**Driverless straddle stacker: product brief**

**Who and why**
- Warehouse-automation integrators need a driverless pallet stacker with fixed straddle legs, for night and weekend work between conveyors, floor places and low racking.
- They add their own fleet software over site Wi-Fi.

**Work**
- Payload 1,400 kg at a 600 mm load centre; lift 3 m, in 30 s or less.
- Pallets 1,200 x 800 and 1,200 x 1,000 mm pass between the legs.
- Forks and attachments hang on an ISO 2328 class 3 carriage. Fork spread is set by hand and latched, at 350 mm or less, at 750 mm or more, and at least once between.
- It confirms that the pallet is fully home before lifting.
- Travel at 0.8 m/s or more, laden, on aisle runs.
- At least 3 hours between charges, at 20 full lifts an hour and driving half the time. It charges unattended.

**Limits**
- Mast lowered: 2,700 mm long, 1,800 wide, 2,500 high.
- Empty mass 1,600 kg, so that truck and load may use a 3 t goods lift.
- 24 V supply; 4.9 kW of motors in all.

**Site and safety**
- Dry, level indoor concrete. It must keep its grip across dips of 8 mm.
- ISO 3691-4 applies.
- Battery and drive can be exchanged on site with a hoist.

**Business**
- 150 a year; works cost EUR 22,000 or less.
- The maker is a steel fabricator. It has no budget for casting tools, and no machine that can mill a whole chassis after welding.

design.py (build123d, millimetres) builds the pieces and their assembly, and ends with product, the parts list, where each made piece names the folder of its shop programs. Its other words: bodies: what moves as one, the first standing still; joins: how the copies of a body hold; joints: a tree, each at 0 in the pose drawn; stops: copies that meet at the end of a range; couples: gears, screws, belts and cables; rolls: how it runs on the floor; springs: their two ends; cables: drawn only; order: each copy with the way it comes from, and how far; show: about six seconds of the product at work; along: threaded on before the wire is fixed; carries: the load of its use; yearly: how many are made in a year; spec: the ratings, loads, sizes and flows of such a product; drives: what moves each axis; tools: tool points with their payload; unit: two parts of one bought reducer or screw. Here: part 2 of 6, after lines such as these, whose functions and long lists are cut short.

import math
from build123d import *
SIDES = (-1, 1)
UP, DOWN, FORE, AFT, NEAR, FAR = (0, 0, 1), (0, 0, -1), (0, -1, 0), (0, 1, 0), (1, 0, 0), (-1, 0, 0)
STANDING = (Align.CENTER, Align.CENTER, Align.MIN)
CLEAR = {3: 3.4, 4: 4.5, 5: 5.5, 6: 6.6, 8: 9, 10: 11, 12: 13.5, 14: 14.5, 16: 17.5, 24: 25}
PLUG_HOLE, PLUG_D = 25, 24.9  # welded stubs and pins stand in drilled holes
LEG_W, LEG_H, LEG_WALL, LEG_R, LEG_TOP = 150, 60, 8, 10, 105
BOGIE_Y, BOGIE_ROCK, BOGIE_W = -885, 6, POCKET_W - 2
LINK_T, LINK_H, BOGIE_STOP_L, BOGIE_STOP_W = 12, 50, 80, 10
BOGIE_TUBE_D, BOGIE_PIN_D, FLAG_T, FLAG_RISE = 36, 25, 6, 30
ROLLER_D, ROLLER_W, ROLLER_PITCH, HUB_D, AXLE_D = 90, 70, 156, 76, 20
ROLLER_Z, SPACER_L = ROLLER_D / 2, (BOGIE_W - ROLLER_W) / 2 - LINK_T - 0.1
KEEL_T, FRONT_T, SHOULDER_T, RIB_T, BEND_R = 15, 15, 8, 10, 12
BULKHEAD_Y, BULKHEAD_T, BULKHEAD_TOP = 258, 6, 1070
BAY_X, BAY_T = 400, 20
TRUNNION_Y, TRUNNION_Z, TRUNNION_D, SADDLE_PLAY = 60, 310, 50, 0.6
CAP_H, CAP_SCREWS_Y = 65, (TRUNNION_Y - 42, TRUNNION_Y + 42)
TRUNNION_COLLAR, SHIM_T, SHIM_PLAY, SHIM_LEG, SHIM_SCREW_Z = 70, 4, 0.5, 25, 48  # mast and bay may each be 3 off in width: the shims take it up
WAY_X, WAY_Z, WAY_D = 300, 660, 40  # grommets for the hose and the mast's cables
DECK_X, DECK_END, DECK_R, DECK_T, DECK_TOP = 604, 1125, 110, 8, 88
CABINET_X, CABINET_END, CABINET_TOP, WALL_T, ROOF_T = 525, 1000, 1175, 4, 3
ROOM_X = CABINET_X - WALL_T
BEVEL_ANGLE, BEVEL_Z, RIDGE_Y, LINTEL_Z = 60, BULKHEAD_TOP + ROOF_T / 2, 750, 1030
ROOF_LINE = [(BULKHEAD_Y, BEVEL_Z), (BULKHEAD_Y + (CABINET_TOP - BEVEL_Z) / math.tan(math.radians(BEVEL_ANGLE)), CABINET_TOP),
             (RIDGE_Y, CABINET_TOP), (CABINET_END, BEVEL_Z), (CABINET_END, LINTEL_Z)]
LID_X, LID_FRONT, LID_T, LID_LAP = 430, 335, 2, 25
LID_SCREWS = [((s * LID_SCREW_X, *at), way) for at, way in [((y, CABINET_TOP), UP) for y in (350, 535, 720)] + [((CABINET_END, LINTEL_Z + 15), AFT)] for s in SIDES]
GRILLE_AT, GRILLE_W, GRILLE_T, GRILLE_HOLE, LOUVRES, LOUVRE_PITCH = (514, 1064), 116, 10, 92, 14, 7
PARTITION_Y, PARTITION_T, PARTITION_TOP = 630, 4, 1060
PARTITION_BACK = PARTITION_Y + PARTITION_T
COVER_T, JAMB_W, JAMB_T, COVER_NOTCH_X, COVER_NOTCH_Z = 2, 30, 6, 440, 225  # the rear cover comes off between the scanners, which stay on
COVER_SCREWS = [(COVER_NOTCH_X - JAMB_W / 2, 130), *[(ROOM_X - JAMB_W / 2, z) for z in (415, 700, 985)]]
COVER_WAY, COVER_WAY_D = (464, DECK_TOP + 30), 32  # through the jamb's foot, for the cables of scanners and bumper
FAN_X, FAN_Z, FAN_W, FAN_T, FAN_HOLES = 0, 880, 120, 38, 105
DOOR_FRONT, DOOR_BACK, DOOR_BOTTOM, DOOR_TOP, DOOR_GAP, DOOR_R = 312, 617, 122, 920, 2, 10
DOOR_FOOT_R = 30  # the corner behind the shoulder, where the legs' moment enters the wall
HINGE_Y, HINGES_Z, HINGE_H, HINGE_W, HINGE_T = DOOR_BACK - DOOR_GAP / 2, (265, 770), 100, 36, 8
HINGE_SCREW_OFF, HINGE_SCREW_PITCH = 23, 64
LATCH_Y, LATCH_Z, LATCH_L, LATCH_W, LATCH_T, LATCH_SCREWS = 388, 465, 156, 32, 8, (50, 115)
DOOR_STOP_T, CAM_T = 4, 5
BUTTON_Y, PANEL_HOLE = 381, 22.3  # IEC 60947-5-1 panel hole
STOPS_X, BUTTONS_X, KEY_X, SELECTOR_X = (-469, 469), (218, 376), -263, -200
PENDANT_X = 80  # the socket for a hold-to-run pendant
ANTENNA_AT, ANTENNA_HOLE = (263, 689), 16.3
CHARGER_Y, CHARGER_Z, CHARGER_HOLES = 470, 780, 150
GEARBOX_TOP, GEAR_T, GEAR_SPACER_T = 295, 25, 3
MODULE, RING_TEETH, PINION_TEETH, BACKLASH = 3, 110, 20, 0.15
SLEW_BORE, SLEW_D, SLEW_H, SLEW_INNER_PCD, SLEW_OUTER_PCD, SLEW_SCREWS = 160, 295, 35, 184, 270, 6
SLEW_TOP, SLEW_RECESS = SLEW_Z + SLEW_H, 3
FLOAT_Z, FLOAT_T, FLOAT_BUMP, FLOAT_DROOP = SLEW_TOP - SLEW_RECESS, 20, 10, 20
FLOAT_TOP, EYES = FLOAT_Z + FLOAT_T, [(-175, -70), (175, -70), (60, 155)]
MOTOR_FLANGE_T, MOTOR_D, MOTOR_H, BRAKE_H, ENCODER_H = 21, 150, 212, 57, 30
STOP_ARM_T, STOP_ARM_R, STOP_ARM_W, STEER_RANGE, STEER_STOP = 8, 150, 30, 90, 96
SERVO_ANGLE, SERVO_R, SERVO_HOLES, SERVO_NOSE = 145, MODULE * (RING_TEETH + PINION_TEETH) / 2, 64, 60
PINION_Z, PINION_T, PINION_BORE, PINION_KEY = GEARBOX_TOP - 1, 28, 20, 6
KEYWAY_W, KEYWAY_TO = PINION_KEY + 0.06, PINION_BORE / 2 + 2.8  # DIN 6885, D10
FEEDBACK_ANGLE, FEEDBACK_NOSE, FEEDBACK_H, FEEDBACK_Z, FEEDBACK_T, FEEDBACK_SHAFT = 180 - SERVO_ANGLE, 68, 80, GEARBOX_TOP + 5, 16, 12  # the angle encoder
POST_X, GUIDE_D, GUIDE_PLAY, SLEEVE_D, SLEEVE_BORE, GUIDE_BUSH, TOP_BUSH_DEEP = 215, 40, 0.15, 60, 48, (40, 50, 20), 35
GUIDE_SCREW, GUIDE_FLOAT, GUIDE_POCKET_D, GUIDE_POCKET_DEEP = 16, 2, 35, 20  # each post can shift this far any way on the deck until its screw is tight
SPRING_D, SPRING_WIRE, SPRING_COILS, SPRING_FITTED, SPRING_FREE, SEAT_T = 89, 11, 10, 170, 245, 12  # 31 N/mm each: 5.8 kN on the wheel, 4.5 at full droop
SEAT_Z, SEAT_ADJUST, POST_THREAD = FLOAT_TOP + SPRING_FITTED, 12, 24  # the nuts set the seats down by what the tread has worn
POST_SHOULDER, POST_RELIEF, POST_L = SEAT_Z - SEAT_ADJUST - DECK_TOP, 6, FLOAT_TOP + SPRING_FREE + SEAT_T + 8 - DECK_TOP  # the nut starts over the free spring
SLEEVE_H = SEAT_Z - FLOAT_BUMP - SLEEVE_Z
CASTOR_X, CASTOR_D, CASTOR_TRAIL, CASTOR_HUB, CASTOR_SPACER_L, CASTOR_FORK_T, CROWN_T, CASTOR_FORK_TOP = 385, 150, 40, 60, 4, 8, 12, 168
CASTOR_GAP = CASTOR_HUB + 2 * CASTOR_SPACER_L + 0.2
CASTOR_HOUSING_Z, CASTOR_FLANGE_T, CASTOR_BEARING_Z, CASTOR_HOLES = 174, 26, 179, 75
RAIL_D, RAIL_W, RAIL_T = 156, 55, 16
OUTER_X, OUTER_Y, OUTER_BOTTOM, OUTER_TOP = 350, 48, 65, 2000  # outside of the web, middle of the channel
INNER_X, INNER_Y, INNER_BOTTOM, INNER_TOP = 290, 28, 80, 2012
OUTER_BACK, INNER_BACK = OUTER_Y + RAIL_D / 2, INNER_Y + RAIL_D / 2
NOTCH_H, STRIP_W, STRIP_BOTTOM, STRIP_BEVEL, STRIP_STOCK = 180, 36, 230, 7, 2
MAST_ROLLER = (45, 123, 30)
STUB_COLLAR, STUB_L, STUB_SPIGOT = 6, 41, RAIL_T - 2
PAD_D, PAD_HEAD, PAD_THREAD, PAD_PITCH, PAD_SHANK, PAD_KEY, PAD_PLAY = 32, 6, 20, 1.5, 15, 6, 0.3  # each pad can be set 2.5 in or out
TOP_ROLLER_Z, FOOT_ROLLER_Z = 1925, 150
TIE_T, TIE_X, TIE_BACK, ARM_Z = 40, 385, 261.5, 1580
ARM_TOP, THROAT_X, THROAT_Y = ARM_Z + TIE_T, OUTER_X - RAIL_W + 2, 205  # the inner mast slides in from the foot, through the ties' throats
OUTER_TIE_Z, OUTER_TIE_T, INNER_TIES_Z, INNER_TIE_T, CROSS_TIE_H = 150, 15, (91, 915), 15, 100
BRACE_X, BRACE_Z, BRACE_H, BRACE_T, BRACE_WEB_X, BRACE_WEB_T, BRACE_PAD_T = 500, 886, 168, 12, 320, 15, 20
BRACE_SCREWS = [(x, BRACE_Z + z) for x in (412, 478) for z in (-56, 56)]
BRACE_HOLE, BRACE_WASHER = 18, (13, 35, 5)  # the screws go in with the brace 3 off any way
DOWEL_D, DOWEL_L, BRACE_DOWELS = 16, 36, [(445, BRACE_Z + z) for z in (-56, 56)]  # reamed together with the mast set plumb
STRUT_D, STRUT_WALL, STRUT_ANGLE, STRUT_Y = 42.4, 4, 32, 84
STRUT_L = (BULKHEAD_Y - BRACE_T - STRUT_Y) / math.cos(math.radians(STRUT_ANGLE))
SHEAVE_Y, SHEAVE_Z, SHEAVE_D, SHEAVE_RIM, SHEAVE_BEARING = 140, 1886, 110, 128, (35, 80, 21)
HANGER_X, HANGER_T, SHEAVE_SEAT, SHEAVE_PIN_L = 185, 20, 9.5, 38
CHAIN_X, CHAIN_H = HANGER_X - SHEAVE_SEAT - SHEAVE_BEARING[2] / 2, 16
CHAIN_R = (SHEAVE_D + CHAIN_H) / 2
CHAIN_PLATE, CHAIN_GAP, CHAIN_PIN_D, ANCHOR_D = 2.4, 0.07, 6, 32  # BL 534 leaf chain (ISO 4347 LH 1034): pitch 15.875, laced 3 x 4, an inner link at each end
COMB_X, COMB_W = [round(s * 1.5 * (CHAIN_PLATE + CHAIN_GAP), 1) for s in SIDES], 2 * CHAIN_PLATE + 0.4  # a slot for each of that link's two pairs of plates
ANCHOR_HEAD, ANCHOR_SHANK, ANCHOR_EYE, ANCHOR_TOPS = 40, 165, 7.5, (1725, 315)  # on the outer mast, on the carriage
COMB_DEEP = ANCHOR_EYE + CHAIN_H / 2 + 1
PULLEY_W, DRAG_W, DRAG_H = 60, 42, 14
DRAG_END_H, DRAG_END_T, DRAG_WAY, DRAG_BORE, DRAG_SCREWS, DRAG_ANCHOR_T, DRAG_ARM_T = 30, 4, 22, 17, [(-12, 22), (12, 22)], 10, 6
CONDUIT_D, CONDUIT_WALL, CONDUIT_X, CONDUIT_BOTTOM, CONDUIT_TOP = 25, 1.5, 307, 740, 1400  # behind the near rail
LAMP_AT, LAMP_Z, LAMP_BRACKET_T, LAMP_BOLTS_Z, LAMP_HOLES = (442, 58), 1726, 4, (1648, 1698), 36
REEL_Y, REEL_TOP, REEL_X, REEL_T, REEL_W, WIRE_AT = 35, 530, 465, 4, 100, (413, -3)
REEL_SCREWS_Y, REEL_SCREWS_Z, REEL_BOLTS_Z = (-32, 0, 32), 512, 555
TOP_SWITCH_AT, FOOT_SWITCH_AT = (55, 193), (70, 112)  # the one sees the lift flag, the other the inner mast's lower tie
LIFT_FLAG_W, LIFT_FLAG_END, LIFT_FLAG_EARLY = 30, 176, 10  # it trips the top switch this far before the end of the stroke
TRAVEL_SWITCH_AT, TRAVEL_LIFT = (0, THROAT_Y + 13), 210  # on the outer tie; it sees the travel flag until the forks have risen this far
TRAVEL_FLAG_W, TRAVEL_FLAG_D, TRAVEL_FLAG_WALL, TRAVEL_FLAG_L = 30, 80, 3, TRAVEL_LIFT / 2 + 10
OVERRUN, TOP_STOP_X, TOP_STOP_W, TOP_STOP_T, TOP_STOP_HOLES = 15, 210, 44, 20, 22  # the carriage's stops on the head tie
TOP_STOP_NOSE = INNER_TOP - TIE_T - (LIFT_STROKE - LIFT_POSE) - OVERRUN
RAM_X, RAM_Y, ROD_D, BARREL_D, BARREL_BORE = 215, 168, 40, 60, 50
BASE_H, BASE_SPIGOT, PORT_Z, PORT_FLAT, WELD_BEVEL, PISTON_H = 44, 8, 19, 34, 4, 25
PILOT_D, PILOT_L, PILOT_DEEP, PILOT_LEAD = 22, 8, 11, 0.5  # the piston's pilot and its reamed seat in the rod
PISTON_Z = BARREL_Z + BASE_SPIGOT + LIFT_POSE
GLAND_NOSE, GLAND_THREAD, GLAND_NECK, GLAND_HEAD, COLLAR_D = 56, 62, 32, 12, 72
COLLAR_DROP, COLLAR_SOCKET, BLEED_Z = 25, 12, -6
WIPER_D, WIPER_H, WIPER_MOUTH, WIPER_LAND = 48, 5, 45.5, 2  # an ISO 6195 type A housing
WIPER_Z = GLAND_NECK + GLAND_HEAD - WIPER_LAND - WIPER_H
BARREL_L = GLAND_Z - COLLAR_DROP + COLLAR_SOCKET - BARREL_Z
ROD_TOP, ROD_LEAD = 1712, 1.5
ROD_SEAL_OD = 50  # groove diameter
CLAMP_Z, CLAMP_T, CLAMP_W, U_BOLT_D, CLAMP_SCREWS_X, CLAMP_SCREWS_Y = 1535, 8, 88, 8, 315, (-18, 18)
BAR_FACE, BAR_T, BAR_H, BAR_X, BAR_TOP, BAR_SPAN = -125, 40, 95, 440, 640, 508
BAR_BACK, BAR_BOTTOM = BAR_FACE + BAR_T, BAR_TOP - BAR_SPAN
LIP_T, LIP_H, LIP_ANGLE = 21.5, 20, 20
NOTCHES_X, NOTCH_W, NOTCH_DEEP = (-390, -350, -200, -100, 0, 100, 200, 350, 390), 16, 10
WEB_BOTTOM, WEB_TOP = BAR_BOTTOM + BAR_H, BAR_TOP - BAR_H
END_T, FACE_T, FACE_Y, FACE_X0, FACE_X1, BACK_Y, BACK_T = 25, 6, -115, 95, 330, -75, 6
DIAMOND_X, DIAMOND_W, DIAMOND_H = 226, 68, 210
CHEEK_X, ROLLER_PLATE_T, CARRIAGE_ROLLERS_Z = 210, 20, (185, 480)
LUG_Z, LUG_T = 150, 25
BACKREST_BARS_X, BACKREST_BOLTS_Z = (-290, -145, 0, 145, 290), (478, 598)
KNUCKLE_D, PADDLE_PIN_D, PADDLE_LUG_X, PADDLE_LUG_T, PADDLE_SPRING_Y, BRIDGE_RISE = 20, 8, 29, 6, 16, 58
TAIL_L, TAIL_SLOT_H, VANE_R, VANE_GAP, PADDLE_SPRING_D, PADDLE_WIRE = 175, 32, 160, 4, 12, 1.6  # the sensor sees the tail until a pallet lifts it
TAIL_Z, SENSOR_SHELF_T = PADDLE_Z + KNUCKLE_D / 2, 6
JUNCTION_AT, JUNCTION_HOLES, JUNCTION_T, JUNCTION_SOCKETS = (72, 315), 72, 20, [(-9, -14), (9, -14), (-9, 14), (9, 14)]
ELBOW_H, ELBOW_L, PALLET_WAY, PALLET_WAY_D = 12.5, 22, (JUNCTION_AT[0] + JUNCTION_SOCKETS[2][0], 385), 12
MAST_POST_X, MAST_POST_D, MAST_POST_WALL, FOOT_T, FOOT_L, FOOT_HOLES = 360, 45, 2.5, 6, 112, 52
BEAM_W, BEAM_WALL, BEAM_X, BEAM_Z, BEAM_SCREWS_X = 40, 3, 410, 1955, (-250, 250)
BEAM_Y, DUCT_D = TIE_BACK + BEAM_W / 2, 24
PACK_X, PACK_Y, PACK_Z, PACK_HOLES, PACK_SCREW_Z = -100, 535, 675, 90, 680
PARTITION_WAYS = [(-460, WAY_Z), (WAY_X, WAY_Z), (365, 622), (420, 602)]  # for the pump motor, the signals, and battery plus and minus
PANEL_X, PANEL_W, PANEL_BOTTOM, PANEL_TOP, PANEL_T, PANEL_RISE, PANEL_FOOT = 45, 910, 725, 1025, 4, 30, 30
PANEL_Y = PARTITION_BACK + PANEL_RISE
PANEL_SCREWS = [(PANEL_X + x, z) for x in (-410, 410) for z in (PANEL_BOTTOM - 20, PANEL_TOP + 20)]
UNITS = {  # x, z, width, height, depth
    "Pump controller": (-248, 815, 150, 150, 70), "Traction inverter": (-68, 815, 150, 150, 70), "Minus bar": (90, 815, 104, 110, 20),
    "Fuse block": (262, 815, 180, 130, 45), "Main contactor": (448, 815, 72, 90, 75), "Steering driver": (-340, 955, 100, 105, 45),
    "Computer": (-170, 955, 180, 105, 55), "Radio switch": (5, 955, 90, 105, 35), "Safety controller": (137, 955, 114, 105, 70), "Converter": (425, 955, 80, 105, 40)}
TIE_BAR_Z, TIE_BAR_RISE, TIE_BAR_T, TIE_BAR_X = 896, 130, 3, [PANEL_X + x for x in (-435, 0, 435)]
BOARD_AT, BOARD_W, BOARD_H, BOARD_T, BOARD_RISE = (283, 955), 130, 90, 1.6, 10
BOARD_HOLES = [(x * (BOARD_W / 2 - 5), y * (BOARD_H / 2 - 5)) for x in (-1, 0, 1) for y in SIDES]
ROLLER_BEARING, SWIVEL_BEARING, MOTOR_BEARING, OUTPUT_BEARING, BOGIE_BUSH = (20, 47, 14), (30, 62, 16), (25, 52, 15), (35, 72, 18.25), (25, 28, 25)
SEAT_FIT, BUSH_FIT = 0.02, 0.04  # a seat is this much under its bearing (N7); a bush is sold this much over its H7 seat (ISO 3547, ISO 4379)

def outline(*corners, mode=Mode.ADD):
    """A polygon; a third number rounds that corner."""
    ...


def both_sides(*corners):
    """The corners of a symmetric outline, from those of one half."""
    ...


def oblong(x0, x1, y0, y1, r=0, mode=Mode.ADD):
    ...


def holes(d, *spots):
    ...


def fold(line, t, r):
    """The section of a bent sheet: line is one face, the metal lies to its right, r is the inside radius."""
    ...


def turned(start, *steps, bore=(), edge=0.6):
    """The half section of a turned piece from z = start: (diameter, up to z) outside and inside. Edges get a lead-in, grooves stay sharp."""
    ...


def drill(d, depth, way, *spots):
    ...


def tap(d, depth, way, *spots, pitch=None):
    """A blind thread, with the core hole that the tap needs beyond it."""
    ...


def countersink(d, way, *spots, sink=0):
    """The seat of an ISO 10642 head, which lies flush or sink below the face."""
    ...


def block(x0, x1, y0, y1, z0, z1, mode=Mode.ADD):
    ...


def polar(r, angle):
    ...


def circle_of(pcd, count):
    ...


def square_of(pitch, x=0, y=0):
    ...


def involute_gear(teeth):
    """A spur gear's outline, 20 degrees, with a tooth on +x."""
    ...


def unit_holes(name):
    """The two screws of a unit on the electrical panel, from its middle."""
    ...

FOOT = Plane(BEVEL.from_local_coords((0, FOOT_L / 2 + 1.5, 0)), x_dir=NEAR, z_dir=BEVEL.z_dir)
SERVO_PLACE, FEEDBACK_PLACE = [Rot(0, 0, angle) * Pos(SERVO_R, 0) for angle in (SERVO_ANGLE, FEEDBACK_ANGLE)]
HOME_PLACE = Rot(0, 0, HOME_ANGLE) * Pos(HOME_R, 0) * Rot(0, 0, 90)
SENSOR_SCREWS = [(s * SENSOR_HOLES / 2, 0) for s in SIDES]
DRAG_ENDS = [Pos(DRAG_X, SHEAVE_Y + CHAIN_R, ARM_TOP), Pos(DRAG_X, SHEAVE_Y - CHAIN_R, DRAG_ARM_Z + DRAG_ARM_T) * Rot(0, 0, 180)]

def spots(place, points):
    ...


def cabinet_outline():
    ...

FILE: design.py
def hinge_screws(leaf):
    return [(HINGE_Y + leaf * HINGE_SCREW_OFF, z + s * HINGE_SCREW_PITCH / 2) for z in HINGES_Z for s in SIDES]


def door_outline(gap, mode=Mode.ADD):
    """The doorway, less this gap all round."""
    fore, back, bottom, top, r = DOOR_FRONT + gap, DOOR_BACK - gap, DOOR_BOTTOM + gap, DOOR_TOP - gap, DOOR_R - gap
    outline((fore, bottom, DOOR_FOOT_R - gap), (back, bottom, r), (back, top, r), (fore, top, r), mode=mode)


def make_near_wall():
    with BuildPart() as wall:
        with BuildSketch():
            cabinet_outline()
            door_outline(0, Mode.SUBTRACT)
            holes(4, *hinge_screws(1))
            with Locations(GRILLE_AT):
                Rectangle(GRILLE_HOLE, GRILLE_HOLE, mode=Mode.SUBTRACT)
        extrude(amount=WALL_T)
    return wall.part


def make_far_wall():
    with BuildPart() as wall:
        with BuildSketch():
            cabinet_outline()
            holes(CLEAR[6], *[(CHARGER_Y + s * CHARGER_HOLES / 2, CHARGER_Z) for s in SIDES])
            oblong(CHARGER_Y - 50, CHARGER_Y + 50, CHARGER_Z - 18, CHARGER_Z + 18, 8, Mode.SUBTRACT)
        extrude(amount=WALL_T)
    return wall.part


def make_partition():
    with BuildPart() as partition:
        with BuildSketch():
            oblong(-ROOM_X, ROOM_X, DECK_TOP, PARTITION_TOP)
            holes(WAY_D, *PARTITION_WAYS)
            holes(CLEAR[10], *[(PACK_X + s * PACK_HOLES / 2, PACK_SCREW_Z) for s in SIDES])
            holes(4, *PANEL_SCREWS)
            for s in SIDES:
                oblong(s * 30, s * 240, 170, 550, 40, Mode.SUBTRACT)  # these let the cooling air through
                oblong(s * 280, s * 470, 170, 550, 40, Mode.SUBTRACT)
        extrude(amount=PARTITION_T)
    return partition.part


def make_roof():
    with BuildPart() as roof:
        with BuildSketch(Plane.YZ):
            fold(ROOF_LINE, ROOF_T, ROOF_T)
        extrude(amount=ROOM_X, both=True)
        block(LID_LAP - LID_X, LID_X - LID_LAP, LID_FRONT + LID_LAP, CABINET_END, LINTEL_Z, CABINET_TOP, Mode.SUBTRACT)  # a hoist reaches drive and power pack here
        drill(PANEL_HOLE, ROOF_T, DOWN, *[(x, BUTTON_Y, CABINET_TOP) for x in STOPS_X])
        for at, way in LID_SCREWS:
            drill(5, ROOF_T, -Vector(way), at)
        with BuildSketch(FOOT):
            Circle(DUCT_D / 2)
            with GridLocations(0, FOOT_HOLES, 1, 2):
                Circle(CLEAR[6] / 2)
        extrude(amount=-ROOF_T, mode=Mode.SUBTRACT)
    return roof.part


def make_roof_lid():
    with BuildPart() as lid:  # it comes off with its controls wired
        with BuildSketch(Plane.YZ):
            fold([*ROOF_LINE[:1:-1], (LID_FRONT, CABINET_TOP)], LID_T, 2 * ROOF_T)
        extrude(amount=LID_X, both=True)
        drill(PANEL_HOLE, LID_T, UP, *[(x, BUTTON_Y, CABINET_TOP) for x in (*BUTTONS_X, KEY_X, SELECTOR_X, PENDANT_X)])
        drill(ANTENNA_HOLE, LID_T, UP, (*ANTENNA_AT, CABINET_TOP))
        for at, way in LID_SCREWS:
            drill(CLEAR[5], LID_T, way, at)
    return lid.part


def make_jamb():
    top, foot_x, foot_z = LINTEL_Z - 1, COVER_NOTCH_X - JAMB_W, COVER_NOTCH_Z + JAMB_W
    with BuildPart() as jamb:  # its foot closes the corner behind the scanner
        with BuildSketch():
            outline((ROOM_X, DECK_TOP), (ROOM_X, top), (ROOM_X - JAMB_W, top), (ROOM_X - JAMB_W, foot_z, 10), (foot_x, foot_z, 10), (foot_x, DECK_TOP))
            holes(6, *COVER_SCREWS)
            holes(COVER_WAY_D, COVER_WAY)
        extrude(amount=JAMB_T)
    return jamb.part


def make_rear_cover():
    edge = ROOM_X - DOOR_GAP
    with BuildPart() as cover:
        with BuildSketch():
            outline(*both_sides((COVER_NOTCH_X, DECK_TOP + DOOR_GAP, 4), (COVER_NOTCH_X, COVER_NOTCH_Z, 10), (edge, COVER_NOTCH_Z, 4), (edge, LINTEL_Z - DOOR_GAP, 4)))
            holes(CLEAR[6], *both_sides(*COVER_SCREWS))
            holes(CLEAR[4], *square_of(FAN_HOLES, FAN_X, FAN_Z))
            for k in range(-4, 5):
                with Locations((FAN_X, FAN_Z + 12 * k)):
                    SlotOverall(110 - 3 * k * k, 7, mode=Mode.SUBTRACT)
        extrude(amount=COVER_T)
    return cover.part


def make_door():
    with BuildPart() as door:
        with BuildSketch():
            door_outline(DOOR_GAP)
            holes(4, *hinge_screws(-1))
            holes(PANEL_HOLE, (LATCH_Y, LATCH_Z))
            holes(CLEAR[4], *[(LATCH_Y, LATCH_Z + z) for z in LATCH_SCREWS])
        extrude(amount=WALL_T)
    return door.part


def make_door_stop():
    with BuildPart() as stop:
        with BuildSketch():
            oblong(DOOR_FRONT - 15, DOOR_FRONT + 12, DOOR_BOTTOM + 10, DOOR_TOP - 10, 3)
        extrude(amount=DOOR_STOP_T)
    return stop.part


def make_latch_cam():
    with BuildPart() as cam:
        with BuildSketch():
            oblong(DOOR_FRONT - LATCH_Y, 13, -13, 13, 8)
            Rectangle(8.2, 8.2, mode=Mode.SUBTRACT)
        extrude(amount=CAM_T)
    return cam.part


def make_panel():
    with BuildPart() as panel:
        with BuildSketch(Plane.YZ):
            foot = PARTITION_BACK + PANEL_T
            fold([(foot, PANEL_TOP + PANEL_FOOT), (foot, PANEL_TOP), (PANEL_Y, PANEL_TOP), (PANEL_Y, PANEL_BOTTOM), (foot, PANEL_BOTTOM),
                  (foot, PANEL_BOTTOM - PANEL_FOOT)], PANEL_T, PANEL_T)
        extrude(amount=PANEL_W / 2, both=True)
        drill(CLEAR[4], PANEL_T, AFT, *[(x - PANEL_X, PARTITION_BACK, z) for x, z in PANEL_SCREWS])
        drill(4, PANEL_T, FORE, *[(u[0] - x - PANEL_X, PANEL_Y, u[1] + z) for name, u in UNITS.items() for x, z in unit_holes(name)])
        drill(3, PANEL_T, FORE, *[(BOARD_AT[0] + x - PANEL_X, PANEL_Y, BOARD_AT[1] + z) for x, z in BOARD_HOLES])
        drill(6, PANEL_T, FORE, *[(x - PANEL_X, PANEL_Y, TIE_BAR_Z) for x in TIE_BAR_X])
    return panel.part


def make_tie_bar():
    start, middle, end = TIE_BAR_X
    with BuildPart() as tie_bar:  # the harness is tied to it, through the slots
        with BuildSketch():
            oblong(start - 10, end + 10, -10, 10, 4)
            holes(CLEAR[6], *[(x, 0) for x in TIE_BAR_X])
            with Locations((middle, 0)), GridLocations(60, 0, 14, 1):
                SlotOverall(16, 6, mode=Mode.SUBTRACT)
        extrude(amount=TIE_BAR_T)
    return tie_bar.part


def make_relay_board():
    with BuildPart() as board:
        with BuildSketch():
            Rectangle(BOARD_W, BOARD_H)
            holes(3.2, *BOARD_HOLES)
        extrude(amount=BOARD_T)
    return board.part


# Bogies

def make_bogie_link():
    with BuildPart() as link:
        with BuildSketch():
            SlotCenterToCenter(ROLLER_PITCH, LINK_H)
            holes(BOGIE_TUBE_D + 0.2, (0, 0))
            holes(AXLE_D, *[(s * ROLLER_PITCH / 2, 0) for s in SIDES])
        extrude(amount=LINK_T)
        drill(6, LINK_H / 2, (0, -1, 0), *[(s * ROLLER_PITCH / 2, LINK_H / 2, LINK_T / 2) for s in SIDES])
    return link.part


def make_bogie_tube():
    half = BOGIE_W / 2
    with BuildPart() as tube:  # bored through to H7 after the links are welded on
        with BuildSketch(Plane.XZ):
            turned(-half, (BOGIE_TUBE_D, half), bore=[(BOGIE_BUSH[1], half)])
        revolve(axis=Axis.Z)
    return tube.part


def make_bogie_pin():
    with BuildPart() as pin:
        with BuildSketch(Plane.XZ):
            turned(-LEG_W, (BOGIE_PIN_D - 0.06, 0), (19.9, FLAG_T))
        revolve(axis=Axis.Z)
    return pin.part


def make_pin_flag():
    with BuildPart() as flag:
        with BuildSketch():
            oblong(-16, 16, -16, FLAG_RISE + 13, 12)
            holes(20, (0, 0))
            holes(CLEAR[8], (0, FLAG_RISE))
        extrude(amount=FLAG_T)
    return flag.part


def make_roller_axle():
    with BuildPart() as axle:
        with BuildSketch(Plane.XZ):
            turned(-BOGIE_W / 2, (AXLE_D - 0.02, BOGIE_W / 2))
        revolve(axis=Axis.Z)
    return axle.part


def spacer(length):
    """It bears on the inner ring of a 6204 bearing alone."""
    with BuildPart() as ring:
        with BuildSketch(Plane.XZ):
            turned(0, (27, length), bore=[(AXLE_D + 0.2, length)], edge=0.4)
        revolve(axis=Axis.Z)
    return ring.part


def make_roller_spacer():
    return spacer(SPACER_L)


# Castors

def make_castor_crown():
    half = CASTOR_GAP / 2 + CASTOR_FORK_T + 4
    with BuildPart() as crown:
        with BuildSketch():
            oblong(-half, half, -42, CASTOR_TRAIL + 24, 6)
            holes(PLUG_HOLE, (0, 0))
        extrude(amount=CROWN_T)
    return crown.part


def make_castor_cheek():
    top, axle = CASTOR_FORK_TOP - CROWN_T, CASTOR_D / 2
    with BuildPart() as plate:
        with BuildSketch():
            outline((-36, top), (-36, 120, 20), (CASTOR_TRAIL - 20, axle - 22, 20), (CASTOR_TRAIL + 20, axle - 22, 20), (CASTOR_TRAIL + 20, top))
            holes(CLEAR[14], (CASTOR_TRAIL, axle))
        extrude(amount=CASTOR_FORK_T)
    return plate.part


def make_kingpin():
    seat = CASTOR_BEARING_Z - CASTOR_FORK_TOP
    with BuildPart() as pin:
        with BuildSketch(Plane.XZ):
            turned(2 - CROWN_T, (PLUG_D, 0), (38, seat), (30, seat + 31.5), (16.5, seat + 35.5), (20, seat + 62))
        revolve(axis=Axis.Z)
    return pin.part


def make_castor_housing():
    seat, fit = CASTOR_BEARING_Z - CASTOR_HOUSING_Z, SWIVEL_BEARING[1] - SEAT_FIT
    with BuildPart() as housing:
        with BuildSketch(Plane.XZ):
            turned(0, (130, CASTOR_FLANGE_T), (80, seat + 37), bore=[(fit, seat - 2.15), (65, seat), (fit, seat + 32), (54, seat + 37)])  # two 7206 bearings
        revolve(axis=Axis.Z)
        drill(10, CASTOR_FLANGE_T, UP, *[(*p, 0) for p in square_of(CASTOR_HOLES)])
    return housing.part


def make_castor_sleeve():
    with BuildPart() as sleeve:
        with BuildSketch(Plane.XZ):
            turned(-CASTOR_GAP / 2, (19.95, CASTOR_GAP / 2), bore=[(CLEAR[14], CASTOR_GAP / 2)], edge=0.4)
        revolve(axis=Axis.Z)
    return sleeve.part


def make_castor_spacer():
    return spacer(CASTOR_SPACER_L)


# Suspension and steering

def make_floating_plate():
    with BuildPart() as plate:
        with BuildSketch():
            outline(*both_sides((165, -165, 30), (265, -45, 30), (265, 45, 30), (222, 172, 30)))
            holes(230, (0, 0))
            holes(CLEAR[10], *circle_of(SLEW_OUTER_PCD, SLEW_SCREWS))
            holes(SLEEVE_D + 0.4, *[(s * POST_X, 0) for s in SIDES])
            holes(SERVO_NOSE, *spots(SERVO_PLACE, [(0, 0)]))
            holes(FEEDBACK_NOSE, *spots(FEEDBACK_PLACE, [(0, 0)]))
            holes(6, *[p for place in (SERVO_PLACE, FEEDBACK_PLACE) for p in spots(place, square_of(SERVO_HOLES))])
            holes(8, *EYES)  # for the eye bolts that the drive is lifted by
        extrude(amount=FLOAT_T)
        drill(SLEW_D + 0.1, SLEW_RECESS, UP, (0, 0, 0))
        countersink(10, DOWN, *[(*p, FLOAT_T) for p in circle_of(SLEW_OUTER_PCD, SLEW_SCREWS)])
        tap(4, 11, DOWN, *[(*p, FLOAT_T) for p in spots(HOME_PLACE, SENSOR_SCREWS)])
    return plate.part


def make_guide_sleeve():
    """The near sleeve guides the drive by two short bushes. The far one has the lower bush alone and only keeps it from turning, so the posts need not be parallel."""
    _, seat, wide = GUIDE_BUSH
    top = SLEEVE_H - TOP_BUSH_DEEP
    with BuildPart() as sleeve:  # welded under the plate, far from its H7 seats
        with BuildSketch(Plane.XZ):
            outline((SLEEVE_BORE / 2, wide), (seat / 2, wide), (seat / 2, 0.6), (seat / 2 + 0.6, 0), (SLEEVE_D / 2, 0), (SLEEVE_D / 2, SLEEVE_H),
                    (seat / 2 + 0.6, SLEEVE_H), (seat / 2, SLEEVE_H - 0.6), (seat / 2, top), (SLEEVE_BORE / 2, top))
        revolve(axis=Axis.Z)
    return sleeve.part


def make_guide_post():
    with BuildPart() as post:  # stands on the deck; its screw is tightened from below once the drive has found the post's place
        with BuildSketch(Plane.XZ):
            turned(0, (GUIDE_D - GUIDE_PLAY, POST_SHOULDER), (20, POST_SHOULDER + POST_RELIEF), (POST_THREAD, POST_L), edge=1.5)
        revolve(axis=Axis.Z)
        tap(GUIDE_SCREW, 34, UP, (0, 0, 0))
    return post.part


def make_wheel_spring():
    with BuildPart() as spring:
        with BuildSketch():
            Circle(SPRING_D / 2)
            Circle(SPRING_D / 2 - SPRING_WIRE, mode=Mode.SUBTRACT)
        extrude(amount=SPRING_FITTED)
    return spring.part


def make_spring_seat():
    with BuildPart() as seat:
        with BuildSketch():
            Circle(SPRING_D / 2 + 3)
            holes(CLEAR[POST_THREAD], (0, 0))
        extrude(amount=SEAT_T)
    return seat.part


def make_steering_ring():
    with BuildPart() as ring:
        with BuildSketch():
            involute_gear(RING_TEETH)
            holes(SLEW_BORE, (0, 0))
            holes(CLEAR[10], *circle_of(SLEW_INNER_PCD, SLEW_SCREWS))
        extrude(amount=GEAR_T)
    return ring.part


def make_ring_spacer():
    with BuildPart() as spacer:
        with BuildSketch():
            Circle(103)
            holes(SLEW_BORE + 0.5, (0, 0))
            holes(CLEAR[10], *circle_of(SLEW_INNER_PCD, SLEW_SCREWS))
        extrude(amount=GEAR_SPACER_T)
    return spacer.part


def make_steering_pinion():
    with BuildPart() as pinion:
        with BuildSketch():
            involute_gear(PINION_TEETH)
            holes(PINION_BORE, (0, 0))
            oblong(0, KEYWAY_TO, -KEYWAY_W / 2, KEYWAY_W / 2, 0, Mode.SUBTRACT)
        extrude(amount=PINION_T)
    return pinion.part


def make_stop_arm():
    with BuildPart() as arm:
        with BuildSketch():
            outline(*both_sides((58, -58), (62, -88, 8), (STOP_ARM_W / 2, -112, 10), (STOP_ARM_W / 2, -STOP_ARM_R, 3)))
            holes(MOTOR_D + 6, (0, 0))
            holes(CLEAR[10], *circle_of(SLEW_INNER_PCD, SLEW_SCREWS)[4:])
        extrude(amount=STOP_ARM_T)
    return arm.part


def make_steering_stop():
    with BuildPart() as stop:
        with BuildSketch():
            RectangleRounded(22, 30, 2)
        extrude(amount=12)
    return stop.part


# Mast frames. Rails are drawn with the web's outside on y = 0; z is the height in the vehicle

def rail_section():
    oblong(-RAIL_D / 2, RAIL_D / 2, 0, RAIL_W)
    oblong(RAIL_T - RAIL_D / 2, RAIL_D / 2 - RAIL_T, RAIL_T, RAIL_W, 0, Mode.SUBTRACT)


def outer_rail(side):
    with BuildPart() as rail:
        with BuildSketch(Plane.XY.offset(OUTER_BOTTOM)):
            rail_section()
        extrude(amount=OUTER_TOP - OUTER_BOTTOM)
        with BuildSketch(Plane.YZ.offset(-RAIL_D / 2)):  # the top roller stands in this notch
            outline((RAIL_T, OUTER_TOP), (RAIL_T, OUTER_TOP - NOTCH_H, 8), (RAIL_W, OUTER_TOP - NOTCH_H), (RAIL_W, OUTER_TOP))
        extrude(amount=RAIL_T, mode=Mode.SUBTRACT)
        drill(PLUG_HOLE, RAIL_T, AFT, (INNER_Y - OUTER_Y, 0, TOP_ROLLER_Z), (TRUNNION_Y - OUTER_Y, 0, TRUNNION_Z))  # their plug welds are ground flush
        drill(8, RAIL_T, AFT, *[(LAMP_AT[1] - OUTER_Y, 0, z) for z in LAMP_BOLTS_Z])  # lamp and height encoder go on either side
        drill(6, RAIL_T, AFT, *[(REEL_Y - OUTER_Y + s * 25, 0, REEL_BOLTS_Z) for s in SIDES])
        if side < 0:
            mirror(about=Plane.YZ, mode=Mode.REPLACE)
    return rail.part


def make_near_outer_rail():
    return outer_rail(1)


def make_far_outer_rail():
    return outer_rail(-1)


def inner_rail(side):
    with BuildPart() as rail:
        with BuildSketch(Plane.XY.offset(INNER_BOTTOM)):
            rail_section()
        extrude(amount=INNER_TOP - INNER_BOTTOM)
        drill(PLUG_HOLE, RAIL_T, AFT, (side * (OUTER_Y - INNER_Y), 0, FOOT_ROLLER_Z))
    return rail.part


def make_near_inner_rail():
    return inner_rail(1)


def make_far_inner_rail():
    return inner_rail(-1)


def make_roller_strip():
    root, half = -STRIP_W / 2, RAIL_T / 2
    with BuildPart() as strip:  # the outer leg of a rolled J section; here it is welded right through, and the track is milled in the straightened rail
        with BuildSketch():
            side = [(root, half - STRIP_BEVEL), (root + STRIP_BEVEL, half), (-root, half)]
            outline(*side, *[(x, -y) for x, y in reversed(side)])
        extrude(amount=INNER_TOP - STRIP_BOTTOM)
    return strip.part


def make_top_tie():
    front = OUTER_Y - RAIL_D / 2
    with BuildPart() as tie:
        with BuildSketch():
            outline(*both_sides((THROAT_X, TIE_BACK - 40, 30), (THROAT_X, OUTER_BACK), (OUTER_X, OUTER_BACK), (OUTER_X, front),
                                (OUTER_X + 10, front), (TIE_X, 135, 60), (TIE_X, TIE_BACK, 20)))
        extrude(amount=TIE_T)
        tap(8, 22, FORE, *[(x, TIE_BACK, BEAM_Z + BEAM_W / 2 - OUTER_TOP + TIE_T) for x in BEAM_SCREWS_X])
    return tie.part

def make_anchor_arm():
    with BuildPart() as arm:
        with BuildSketch():
            outline((OUTER_X, 20), (OUTER_X + 10, 20), (TIE_X - 5, 135, 60), (TIE_X - 5, 255, 15), (140, 255, 8), (140, 180), (RAM_X, 180), (RAM_X, THROAT_Y - 5),
                    (THROAT_X, THROAT_Y - 5, 30), (THROAT_X, OUTER_BACK), (OUTER_X, OUTER_BACK))
            holes(COLLAR_D + 8, (RAM_X, RAM_Y))
        extrude(amount=TIE_T)
        drill(CLEAR[16], TIE_T, UP, (CHAIN_X, SHEAVE_Y + CHAIN_R, 0))
        drill(8, TIE_T, UP, *[(CLAMP_SCREWS_X, RAM_Y + y, 0) for y in CLAMP_SCREWS_Y])
    return arm.part


def make_clamp_lug():
    face, top = BARREL_D / 2, ARM_Z - CLAMP_Z
    with BuildPart() as lug:  # screwed under the anchor arm once the inner mast is in; drawn about the barrel's axis
        with BuildSketch(Plane.XZ):
            fold([(face, -20), (face, top), (CLAMP_SCREWS_X - RAM_X + 15, top)], CLAMP_T, BEND_R)
        extrude(amount=CLAMP_W / 2, both=True)
        for s in SIDES:
            block(face + 35, 2 * CLAMP_W, *sorted((s * (CLAMP_W / 2 - 8), s * CLAMP_W)), 0, top, Mode.SUBTRACT)  # clears the rail
        drill(CLEAR[8], CLAMP_T, NEAR, *[(face, s * (BARREL_D + U_BOLT_D) / 2, 0) for s in SIDES])
        drill(CLEAR[10], CLAMP_T, DOWN, *[(CLAMP_SCREWS_X - RAM_X, y, top) for y in CLAMP_SCREWS_Y])  # wide, so that the lug is set to the barrel
    return lug.part


def make_outer_tie():
    with BuildPart() as tie:  # passes behind the cylinders
        with BuildSketch():
            outline(*both_sides((THROAT_X, THROAT_Y, 30), (THROAT_X, OUTER_BACK), (OUTER_X - 8, OUTER_BACK), (OUTER_X - 8, THROAT_Y + 35, 40)))
            holes(4, *spots(Pos(*TRAVEL_SWITCH_AT), SENSOR_SCREWS))
        extrude(amount=OUTER_TIE_T)
    return tie.part


def make_conduit():
    with BuildPart() as conduit:
        with BuildSketch():
            Circle(CONDUIT_D / 2)
            Circle(CONDUIT_D / 2 - CONDUIT_WALL, mode=Mode.SUBTRACT)
        extrude(amount=CONDUIT_TOP - CONDUIT_BOTTOM)
    return conduit.part


def make_inner_tie():
    with BuildPart() as tie:
        with BuildSketch():
            RectangleRounded(2 * INNER_X - 20, CROSS_TIE_H, 5)
        extrude(amount=INNER_TIE_T)
    return tie.part


def make_lift_flag():
    with BuildPart() as flag:  # nothing else on the inner mast comes within 20 of the top switch
        with BuildSketch():
            Rectangle(LIFT_FLAG_W, LIFT_FLAG_W)
        extrude(amount=LIFT_FLAG_END - INNER_BACK - INNER_TIE_T)
    return flag.part


def make_travel_flag():
    with BuildPart() as flag:  # stands on the back of the lower inner tie, 4 from the travel switch
        with BuildSketch():
            RectangleRounded(TRAVEL_FLAG_W, TRAVEL_FLAG_D, 5)
            RectangleRounded(TRAVEL_FLAG_W - 2 * TRAVEL_FLAG_WALL, TRAVEL_FLAG_D - 2 * TRAVEL_FLAG_WALL, 5 - TRAVEL_FLAG_WALL, mode=Mode.SUBTRACT)
        extrude(amount=TRAVEL_FLAG_L)
    return flag.part


def make_brace_plate():
    with BuildPart() as plate:
        with BuildSketch():
            oblong(-BRACE_X, BRACE_X, BRACE_Z - BRACE_H / 2, BRACE_Z + BRACE_H / 2, 6)
            holes(BRACE_HOLE, *both_sides(*BRACE_SCREWS))
            holes(DOWEL_D, *both_sides(*BRACE_DOWELS))
        extrude(amount=BRACE_T)
    return plate.part


def make_brace_web():
    with BuildPart() as web:
        with BuildSketch():
            oblong(OUTER_BACK, BULKHEAD_Y - BRACE_T, BRACE_Z - 70, BRACE_Z + 70)
        extrude(amount=BRACE_WEB_T)
    return web.part


def make_strut():
    cos, sin = polar(1, STRUT_ANGLE)
    with BuildPart() as strut:
        with BuildSketch(Plane.XY.offset(-60)):
            Circle(STRUT_D / 2)
            Circle(STRUT_D / 2 - STRUT_WALL, mode=Mode.SUBTRACT)
        extrude(amount=STRUT_L + 120)
        split(bisect_by=Plane((0, 0, 0), z_dir=(cos, 0, sin)))
        split(bisect_by=Plane((0, 0, STRUT_L), z_dir=(sin, 0, -cos)))
        drill(4, STRUT_D / 2, NEAR, (-STRUT_D / 2, 0, STRUT_L / 2))  # vent
    return strut.part


def make_trunnion():
    with BuildPart() as trunnion:
        with BuildSketch(Plane.XZ):
            turned(-RAIL_T + 2, (PLUG_D, 0), (TRUNNION_COLLAR, BAY_X - OUTER_X - SHIM_T - SHIM_PLAY), (TRUNNION_D, BAY_X - OUTER_X + BAY_T + 8), edge=1)
        revolve(axis=Axis.Z)
    return trunnion.part


def make_trunnion_shim():
    half, slot = TRUNNION_COLLAR / 2, TRUNNION_D / 2 + 1
    with BuildPart() as shim:  # dropped in beside the collar once the mast stands; cut from plate of 1 to 8 to suit the gap
        with BuildSketch():
            outline(*both_sides((slot, 0), (slot, -SHIM_LEG, 2), (half, -SHIM_LEG, 2), (half, SHIM_SCREW_Z + 12, 10)))
            holes(2 * slot, (0, 0))
            holes(CLEAR[6], (0, SHIM_SCREW_Z))
        extrude(amount=SHIM_T)
    return shim.part


def make_trunnion_cap():
    with BuildPart() as cap:
        with BuildSketch():
            outline((-62, 0), (80, 0), (80, CAP_H, 6), (-62, CAP_H, 6))
            holes(TRUNNION_D + SADDLE_PLAY, (0, -SADDLE_PLAY / 2))
        extrude(amount=BAY_T)
        drill(CLEAR[10], CAP_H, (0, -1, 0), *[(y - TRUNNION_Y, CAP_H, BAY_T / 2) for y in CAP_SCREWS_Y])
        drill(CLEAR[6], BAY_T, DOWN, (0, SHIM_SCREW_Z, BAY_T))
    return cap.part


def make_roller_stub():
    bore, _, wide = MAST_ROLLER
    with BuildPart() as pin:  # its collar is fillet welded all round, and its spigot's rim from behind
        with BuildSketch(Plane.XZ):
            turned(-STUB_SPIGOT, (PLUG_D, 0), (56, STUB_COLLAR), (bore, STUB_COLLAR + wide), (42.5, STUB_COLLAR + wide + 1.85), (bore, STUB_L))
        revolve(axis=Axis.Z)
        drill(PAD_D + 0.5, PAD_HEAD, DOWN, (0, 0, STUB_L))
        tap(PAD_THREAD, PAD_SHANK + 1, DOWN, (0, 0, STUB_L - PAD_HEAD), pitch=PAD_PITCH)
        drill(12, STUB_SPIGOT + STUB_L, DOWN, (0, 0, STUB_L))
    return pin.part


def make_thrust_pad():
    with BuildPart() as pad:  # guides sideways on the rail's web. It is set and greased through the stub, and the stub's screw locks it
        with BuildSketch(Plane.XZ):
            turned(0, (PAD_THREAD, PAD_SHANK - 3), (17.5, PAD_SHANK), (PAD_D, PAD_SHANK + PAD_HEAD))
        revolve(axis=Axis.Z)
        with BuildSketch():
            RegularPolygon(PAD_KEY / 2, 6, major_radius=False)
        extrude(amount=PAD_SHANK + PAD_HEAD, mode=Mode.SUBTRACT)
    return pad.part


def make_head_tie():
    with BuildPart() as tie:
        with BuildSketch():
            outline(*both_sides((INNER_X - 2, INNER_BACK), (INNER_X - 2, 150, 10), (245, 195, 10), (186, 195, 15), (176, 150, 20)))
        extrude(amount=TIE_T)
        drill(24, TIE_T, UP, *[(s * RAM_X, RAM_Y, 0) for s in SIDES])  # lets the driver through to the rod's screw
        tap(10, 24, AFT, *[(s * TOP_STOP_X + side * TOP_STOP_HOLES / 2, INNER_BACK, TIE_T / 2) for s in SIDES for side in SIDES])
    return tie.part


def make_top_stop():
    with BuildPart() as stop:  # screwed on once the carriage is in: the positive stop of ISO 3691-1
        with BuildSketch():
            RectangleRounded(TOP_STOP_W, TIE_T, 2)
            holes(CLEAR[10], *[(s * TOP_STOP_HOLES / 2, 0) for s in SIDES])
        extrude(amount=TOP_STOP_T)
    return stop.part


def make_rod_bracket():
    with BuildPart() as bracket:
        with BuildSketch():
            outline((INNER_X - RAIL_W, INNER_BACK), (INNER_X - 2, INNER_BACK), (INNER_X - 2, 135, 10), (RAM_X + 15, RAM_Y + 28, 20), (RAM_X - 26, RAM_Y + 28, 20),
                    (RAM_X - 26, RAM_Y - 20, 20))
        extrude(amount=TIE_T)
        drill(CLEAR[12], TIE_T, UP, (RAM_X, RAM_Y, 0))
    return bracket.part


def make_sheave_hanger():
    with BuildPart() as hanger:
        with BuildSketch():
            outline((SHEAVE_Y - 30, INNER_TOP - TIE_T), (SHEAVE_Y - 30, SHEAVE_Z - 32, 25), (SHEAVE_Y + 32, SHEAVE_Z - 32, 25), (SHEAVE_Y + 45, INNER_TOP - TIE_T))
            holes(PLUG_HOLE, (SHEAVE_Y, SHEAVE_Z))
        extrude(amount=HANGER_T)
    return hanger.part


def make_sheave_pin():
    bore, _, wide = SHEAVE_BEARING
    with BuildPart() as pin:
        with BuildSketch(Plane.XZ):
            turned(2 - HANGER_T, (PLUG_D, 0), (45, SHEAVE_SEAT), (bore, SHEAVE_SEAT + wide), (33, SHEAVE_SEAT + wide + 1.6), (bore, SHEAVE_PIN_L))
        revolve(axis=Axis.Z)
        tap(16, 26, DOWN, (0, 0, SHEAVE_PIN_L))
    return pin.part


def make_sheave():
    seat, wide = SHEAVE_BEARING[1] - SEAT_FIT, SHEAVE_BEARING[2]
    with BuildPart() as sheave:
        with BuildSketch(Plane.XZ):
            turned(3, (SHEAVE_RIM, 9), (SHEAVE_D, 31), (SHEAVE_RIM, 37),
                   bore=[(70, SHEAVE_SEAT), (seat, SHEAVE_SEAT + wide), (83.5, SHEAVE_SEAT + wide + 2.65), (seat, 37)])
        revolve(axis=Axis.Z)
    return sheave.part


def make_drag_pulley():
    with BuildPart() as pulley:
        with BuildSketch(Plane.XZ):
            turned(0.3, (SHEAVE_RIM, 7), (SHEAVE_D, PULLEY_W - 7), (SHEAVE_RIM, PULLEY_W - 0.3), bore=[(20.1, PULLEY_W - 0.3)])
        revolve(axis=Axis.Z)
    return pulley.part


def make_drag_anchor():
    with BuildPart() as anchor:  # holds the fixed end of the drag chain, and the top switch
        with BuildSketch():
            oblong(TOP_SWITCH_AT[0] - 25, 140, 182, 245)
            holes(DRAG_WAY, *spots(DRAG_ENDS[0], [(0, 0)]))
            holes(5, *spots(DRAG_ENDS[0], DRAG_SCREWS))
            holes(4, *spots(Pos(*TOP_SWITCH_AT), SENSOR_SCREWS))
        extrude(amount=DRAG_ANCHOR_T)
    return anchor.part


def make_chain_anchor():
    with BuildPart() as anchor:
        with BuildSketch(Plane.XZ):
            turned(-ANCHOR_HEAD - ANCHOR_SHANK, (16, -ANCHOR_HEAD - 30), (13, -ANCHOR_HEAD - 25), (16.5, -ANCHOR_HEAD), (ANCHOR_D, 0), edge=1)
        revolve(axis=Axis.Z)
        for x in COMB_X:
            block(x - COMB_W / 2, x + COMB_W / 2, -ANCHOR_D / 2, ANCHOR_D / 2, -COMB_DEEP, 0, Mode.SUBTRACT)
        drill(CHAIN_PIN_D, ANCHOR_D, NEAR, (-ANCHOR_D / 2, 0, -ANCHOR_EYE))
    return anchor.part


def make_chain_pin():
    half, shank = ANCHOR_D / 2 + 0.1, CHAIN_PIN_D - 0.08
    with BuildPart() as pin:
        with BuildSketch(Plane.XZ):
            turned(-half - 3, (9, -half), (shank, half), (4, half + 0.75), (shank, half + 2.5), edge=0.4)  # DIN 6799 groove
        revolve(axis=Axis.Z)
    return pin.part


def make_lamp_bracket():
    y = LAMP_AT[1]
    with BuildPart() as bracket:
        with BuildSketch(Plane.XZ.offset(-y)):
            fold([(OUTER_X, LAMP_BOLTS_Z[0] - 16), (OUTER_X, LAMP_Z), (LAMP_AT[0] + 42, LAMP_Z)], LAMP_BRACKET_T, LAMP_BRACKET_T)
        extrude(amount=34, both=True)
        drill(CLEAR[8], LAMP_BRACKET_T, NEAR, *[(OUTER_X, y, z) for z in LAMP_BOLTS_Z])
        drill(CLEAR[4], LAMP_BRACKET_T, DOWN, *[(LAMP_AT[0] + s * LAMP_HOLES / 2, y, LAMP_Z) for s in SIDES])
        drill(12, LAMP_BRACKET_T, DOWN, (*LAMP_AT, LAMP_Z))
    return bracket.part


def make_reel_bracket():
    with BuildPart() as bracket:
        with BuildSketch(Plane.XZ.offset(-REEL_Y)):
            fold([(OUTER_X + REEL_T, REEL_BOLTS_Z + 14), (OUTER_X + REEL_T, REEL_TOP), (REEL_X, REEL_TOP), (REEL_X, REEL_TOP - 118)], REEL_T, REEL_T)
        extrude(amount=REEL_W / 2, both=True)
        drill(CLEAR[6], REEL_T, NEAR, *[(OUTER_X, REEL_Y + s * 25, REEL_BOLTS_Z) for s in SIDES])
        drill(CLEAR[6], REEL_T, FAR, *[(REEL_X, REEL_Y + y, REEL_SCREWS_Z) for y in REEL_SCREWS_Y])
        drill(12, REEL_T, DOWN, (*WIRE_AT, REEL_TOP))
    return bracket.part


# Lift cylinders: single acting, the plunger's 40 mm does the work

def make_cylinder_base():
    with BuildPart() as base:
        with BuildSketch(Plane.XZ):
            turned(-12, (PLUG_D - 0.1, 0), (BARREL_D, BASE_H), (BARREL_BORE - 0.4, BASE_H + BASE_SPIGOT))
            outline((BARREL_D / 2, BASE_H - WELD_BEVEL), (BARREL_D / 2, BASE_H), (BARREL_D / 2 - WELD_BEVEL, BASE_H), mode=Mode.SUBTRACT)  # half of the weld's vee
        revolve(axis=Axis.Z)
        drill(10, BASE_H + BASE_SPIGOT - PORT_Z + 8, DOWN, (0, 0, BASE_H + BASE_SPIGOT))
        block(-BARREL_D, BARREL_D, -BARREL_D, 5 - BARREL_D / 2, PORT_Z - PORT_FLAT / 2, PORT_Z + PORT_FLAT / 2, Mode.SUBTRACT)  # the valve's 24 hexagon turns on it
        tap(18, 13, AFT, (0, 5 - BARREL_D / 2, PORT_Z), pitch=1.5)  # M18 x 1.5 port, ISO 9974
        drill(10, BARREL_D / 2 - 5, AFT, (0, 5 - BARREL_D / 2, PORT_Z))
    return base.part


def make_barrel():
    with BuildPart() as barrel:
        with BuildSketch():
            Circle(BARREL_D / 2)
            Circle(BARREL_BORE / 2, mode=Mode.SUBTRACT)
        extrude(amount=BARREL_L)
        chamfer(barrel.edges().filter_by(GeomType.CIRCLE).group_by(SortBy.RADIUS)[-1], WELD_BEVEL)  # welded right through, on the base's spigot as backing
    return barrel.part


def make_cylinder_collar():
    with BuildPart() as collar:
        with BuildSketch(Plane.XZ):
            turned(-COLLAR_DROP, (COLLAR_D, GLAND_NECK), bore=[(BARREL_D + 0.4, COLLAR_SOCKET - COLLAR_DROP), (BARREL_BORE + 0.2, 0), (GLAND_NOSE, 12),
                                                               (GLAND_THREAD + 1, 16), (GLAND_THREAD, GLAND_NECK)])
        revolve(axis=Axis.Z)
        tap(6, 7.5, AFT, (0, -COLLAR_D / 2, BLEED_Z))  # the bleed screw's seat
        drill(2.5, COLLAR_D / 2, AFT, (0, -COLLAR_D / 2, BLEED_Z))
    return collar.part


def make_gland():
    top, rod = GLAND_NECK + GLAND_HEAD, ROD_D + 0.08
    with BuildPart() as gland:  # its iron bore guides the rod
        with BuildSketch(Plane.XZ):
            turned(0, (GLAND_NOSE - 0.06, 3), (52, 6.4), (GLAND_NOSE - 0.06, 16), (GLAND_THREAD, GLAND_NECK - 4), (59, GLAND_NECK), (COLLAR_D, top),
                   bore=[(rod, 20), (ROD_SEAL_OD, 28), (rod, WIPER_Z), (WIPER_D, WIPER_Z + WIPER_H), (WIPER_MOUTH, top)])  # ISO 5597 seal groove
        revolve(axis=Axis.Z)
        drill(6, 6, DOWN, *[(0, s * 30, top) for s in SIDES])  # for the pin spanner
    return gland.part


def make_piston():
    with BuildPart() as piston:  # steadies the plunger and ends its stroke; it doesn't seal. Its pilot centres it on the rod
        with BuildSketch(Plane.XZ):
            turned(0, (BARREL_BORE - 0.4, PISTON_H), (PILOT_D - 0.03, PISTON_H + PILOT_L), bore=[(20, 13), (CLEAR[12], PISTON_H + PILOT_L)])
        revolve(axis=Axis.Z)
        drill(3, PISTON_H, UP, *[(*polar(22, a), 0) for a in (45, 135, 225, 315)])  # the oil passes to the rod's side
    return piston.part


def make_piston_rod():
    length = ROD_TOP - PISTON_Z - PISTON_H
    with BuildPart() as rod:
        Cylinder(ROD_D / 2, length, align=STANDING)
        chamfer(rod.edges().filter_by(GeomType.CIRCLE), ROD_LEAD)
        with BuildSketch(Plane.XZ):  # the piston's seat, with its lead-in and the drill's point
            seat = PILOT_D / 2
            outline((0, 0), (seat + PILOT_LEAD, 0), (seat, PILOT_LEAD), (seat, PILOT_DEEP), (0, PILOT_DEEP + 0.6 * seat))
        revolve(axis=Axis.Z, mode=Mode.SUBTRACT)
        tap(12, 26, UP, (0, 0, PILOT_DEEP))
        tap(12, 26, DOWN, (0, 0, length))
    return rod.part


# Carriage

def bar(upper):
    """A fork bar, lying along x with its face on y = 0 and its lip's edge on z = 0."""
    tan = math.tan(math.radians(LIP_ANGLE))
    root = LIP_T + LIP_H * tan
    with BuildPart() as plate:
        with BuildSketch(Plane.YZ):
            outline((0, 0), (0, -BAR_H), (BAR_T, -BAR_H), (BAR_T, (BAR_T - root) * tan - LIP_H), (root, -LIP_H), (LIP_T, 0))
        extrude(amount=BAR_X, both=True)
        if upper:
            for x in NOTCHES_X:
                block(x - NOTCH_W / 2, x + NOTCH_W / 2, 0, BAR_T, -NOTCH_DEEP, 0, Mode.SUBTRACT)
            for s in SIDES:
                tap(12, 30, (-s, 0, 0), (s * BAR_X, BAR_T / 2, BACKREST_BOLTS_Z[1] - BAR_TOP))
    return plate.part


def make_upper_bar():
    return bar(True)


def make_lower_bar():
    return bar(False)


def make_end_bar():
    with BuildPart() as end:
        with BuildSketch():
            Rectangle(END_T, BAR_T)
        extrude(amount=WEB_TOP - WEB_BOTTOM)
        drill(12, END_T, NEAR, (-END_T / 2, 0, BACKREST_BOLTS_Z[0] - WEB_BOTTOM))
    return end.part


def make_face_plate():
    half = (WEB_TOP - WEB_BOTTOM) / 2
    with BuildPart() as plate:
        with BuildSketch():
            fold([(FACE_X1, FACE_Y), (FACE_X0, FACE_Y), (FACE_X0, BACK_Y)], FACE_T, 8)
        extrude(amount=half, both=True)
        with BuildSketch(Plane.XZ.offset(-FACE_Y)):
            outline((DIAMOND_X, DIAMOND_H / 2, 10), (DIAMOND_X - DIAMOND_W / 2, 0, 20), (DIAMOND_X, -DIAMOND_H / 2, 10), (DIAMOND_X + DIAMOND_W / 2, 0, 20))
        extrude(amount=-FACE_T, mode=Mode.SUBTRACT)
    return plate.part


def make_back_plate():
    x, z = JUNCTION_AT
    with BuildPart() as plate:
        with BuildSketch():
            oblong(-CHEEK_X, CHEEK_X, WEB_BOTTOM + 8, WEB_TOP)
            oblong(-PADDLE_LUG_X, PADDLE_LUG_X, TAIL_Z, TAIL_Z + TAIL_SLOT_H, 0, Mode.SUBTRACT)  # the paddle's tail rests on this slot's edge
            holes(4, *[(x, z + s * JUNCTION_HOLES / 2) for s in SIDES])
            holes(20, JUNCTION_AT)
            holes(PALLET_WAY_D, PALLET_WAY)
        extrude(amount=BACK_T)
    return plate.part


def make_roller_plate():
    with BuildPart() as plate:
        with BuildSketch():
            outline((BAR_BACK, 165), (-50, 135, 10), (INNER_Y + 50, 135, 20), (INNER_Y + 50, TOP_STOP_NOSE - 70, 20), (INNER_BACK - 6, TOP_STOP_NOSE - 30, 10),
                    (INNER_BACK - 6, TOP_STOP_NOSE), (INNER_Y + 40, TOP_STOP_NOSE, 5), (INNER_Y + 40, 532, 20), (-40, 605, 10), (BAR_BACK, 605))  # the nose meets the top stop
            holes(PLUG_HOLE, *[(INNER_Y, z) for z in CARRIAGE_ROLLERS_Z])
            oblong(-35, 35, 260, 405, 30, Mode.SUBTRACT)
        extrude(amount=ROLLER_PLATE_T)
    return plate.part


def make_chain_lug():
    y = SHEAVE_Y - CHAIN_R
    with BuildPart() as lug:
        with BuildSketch():
            outline((CHEEK_X, -25), (CHEEK_X, y - 5), (CHAIN_X + 15, y + 24, 15), (CHAIN_X - 24, y + 24, 15), (CHAIN_X - 24, y - 25, 15))
            holes(CLEAR[16], (CHAIN_X, y))
        extrude(amount=LUG_T)
    return lug.part
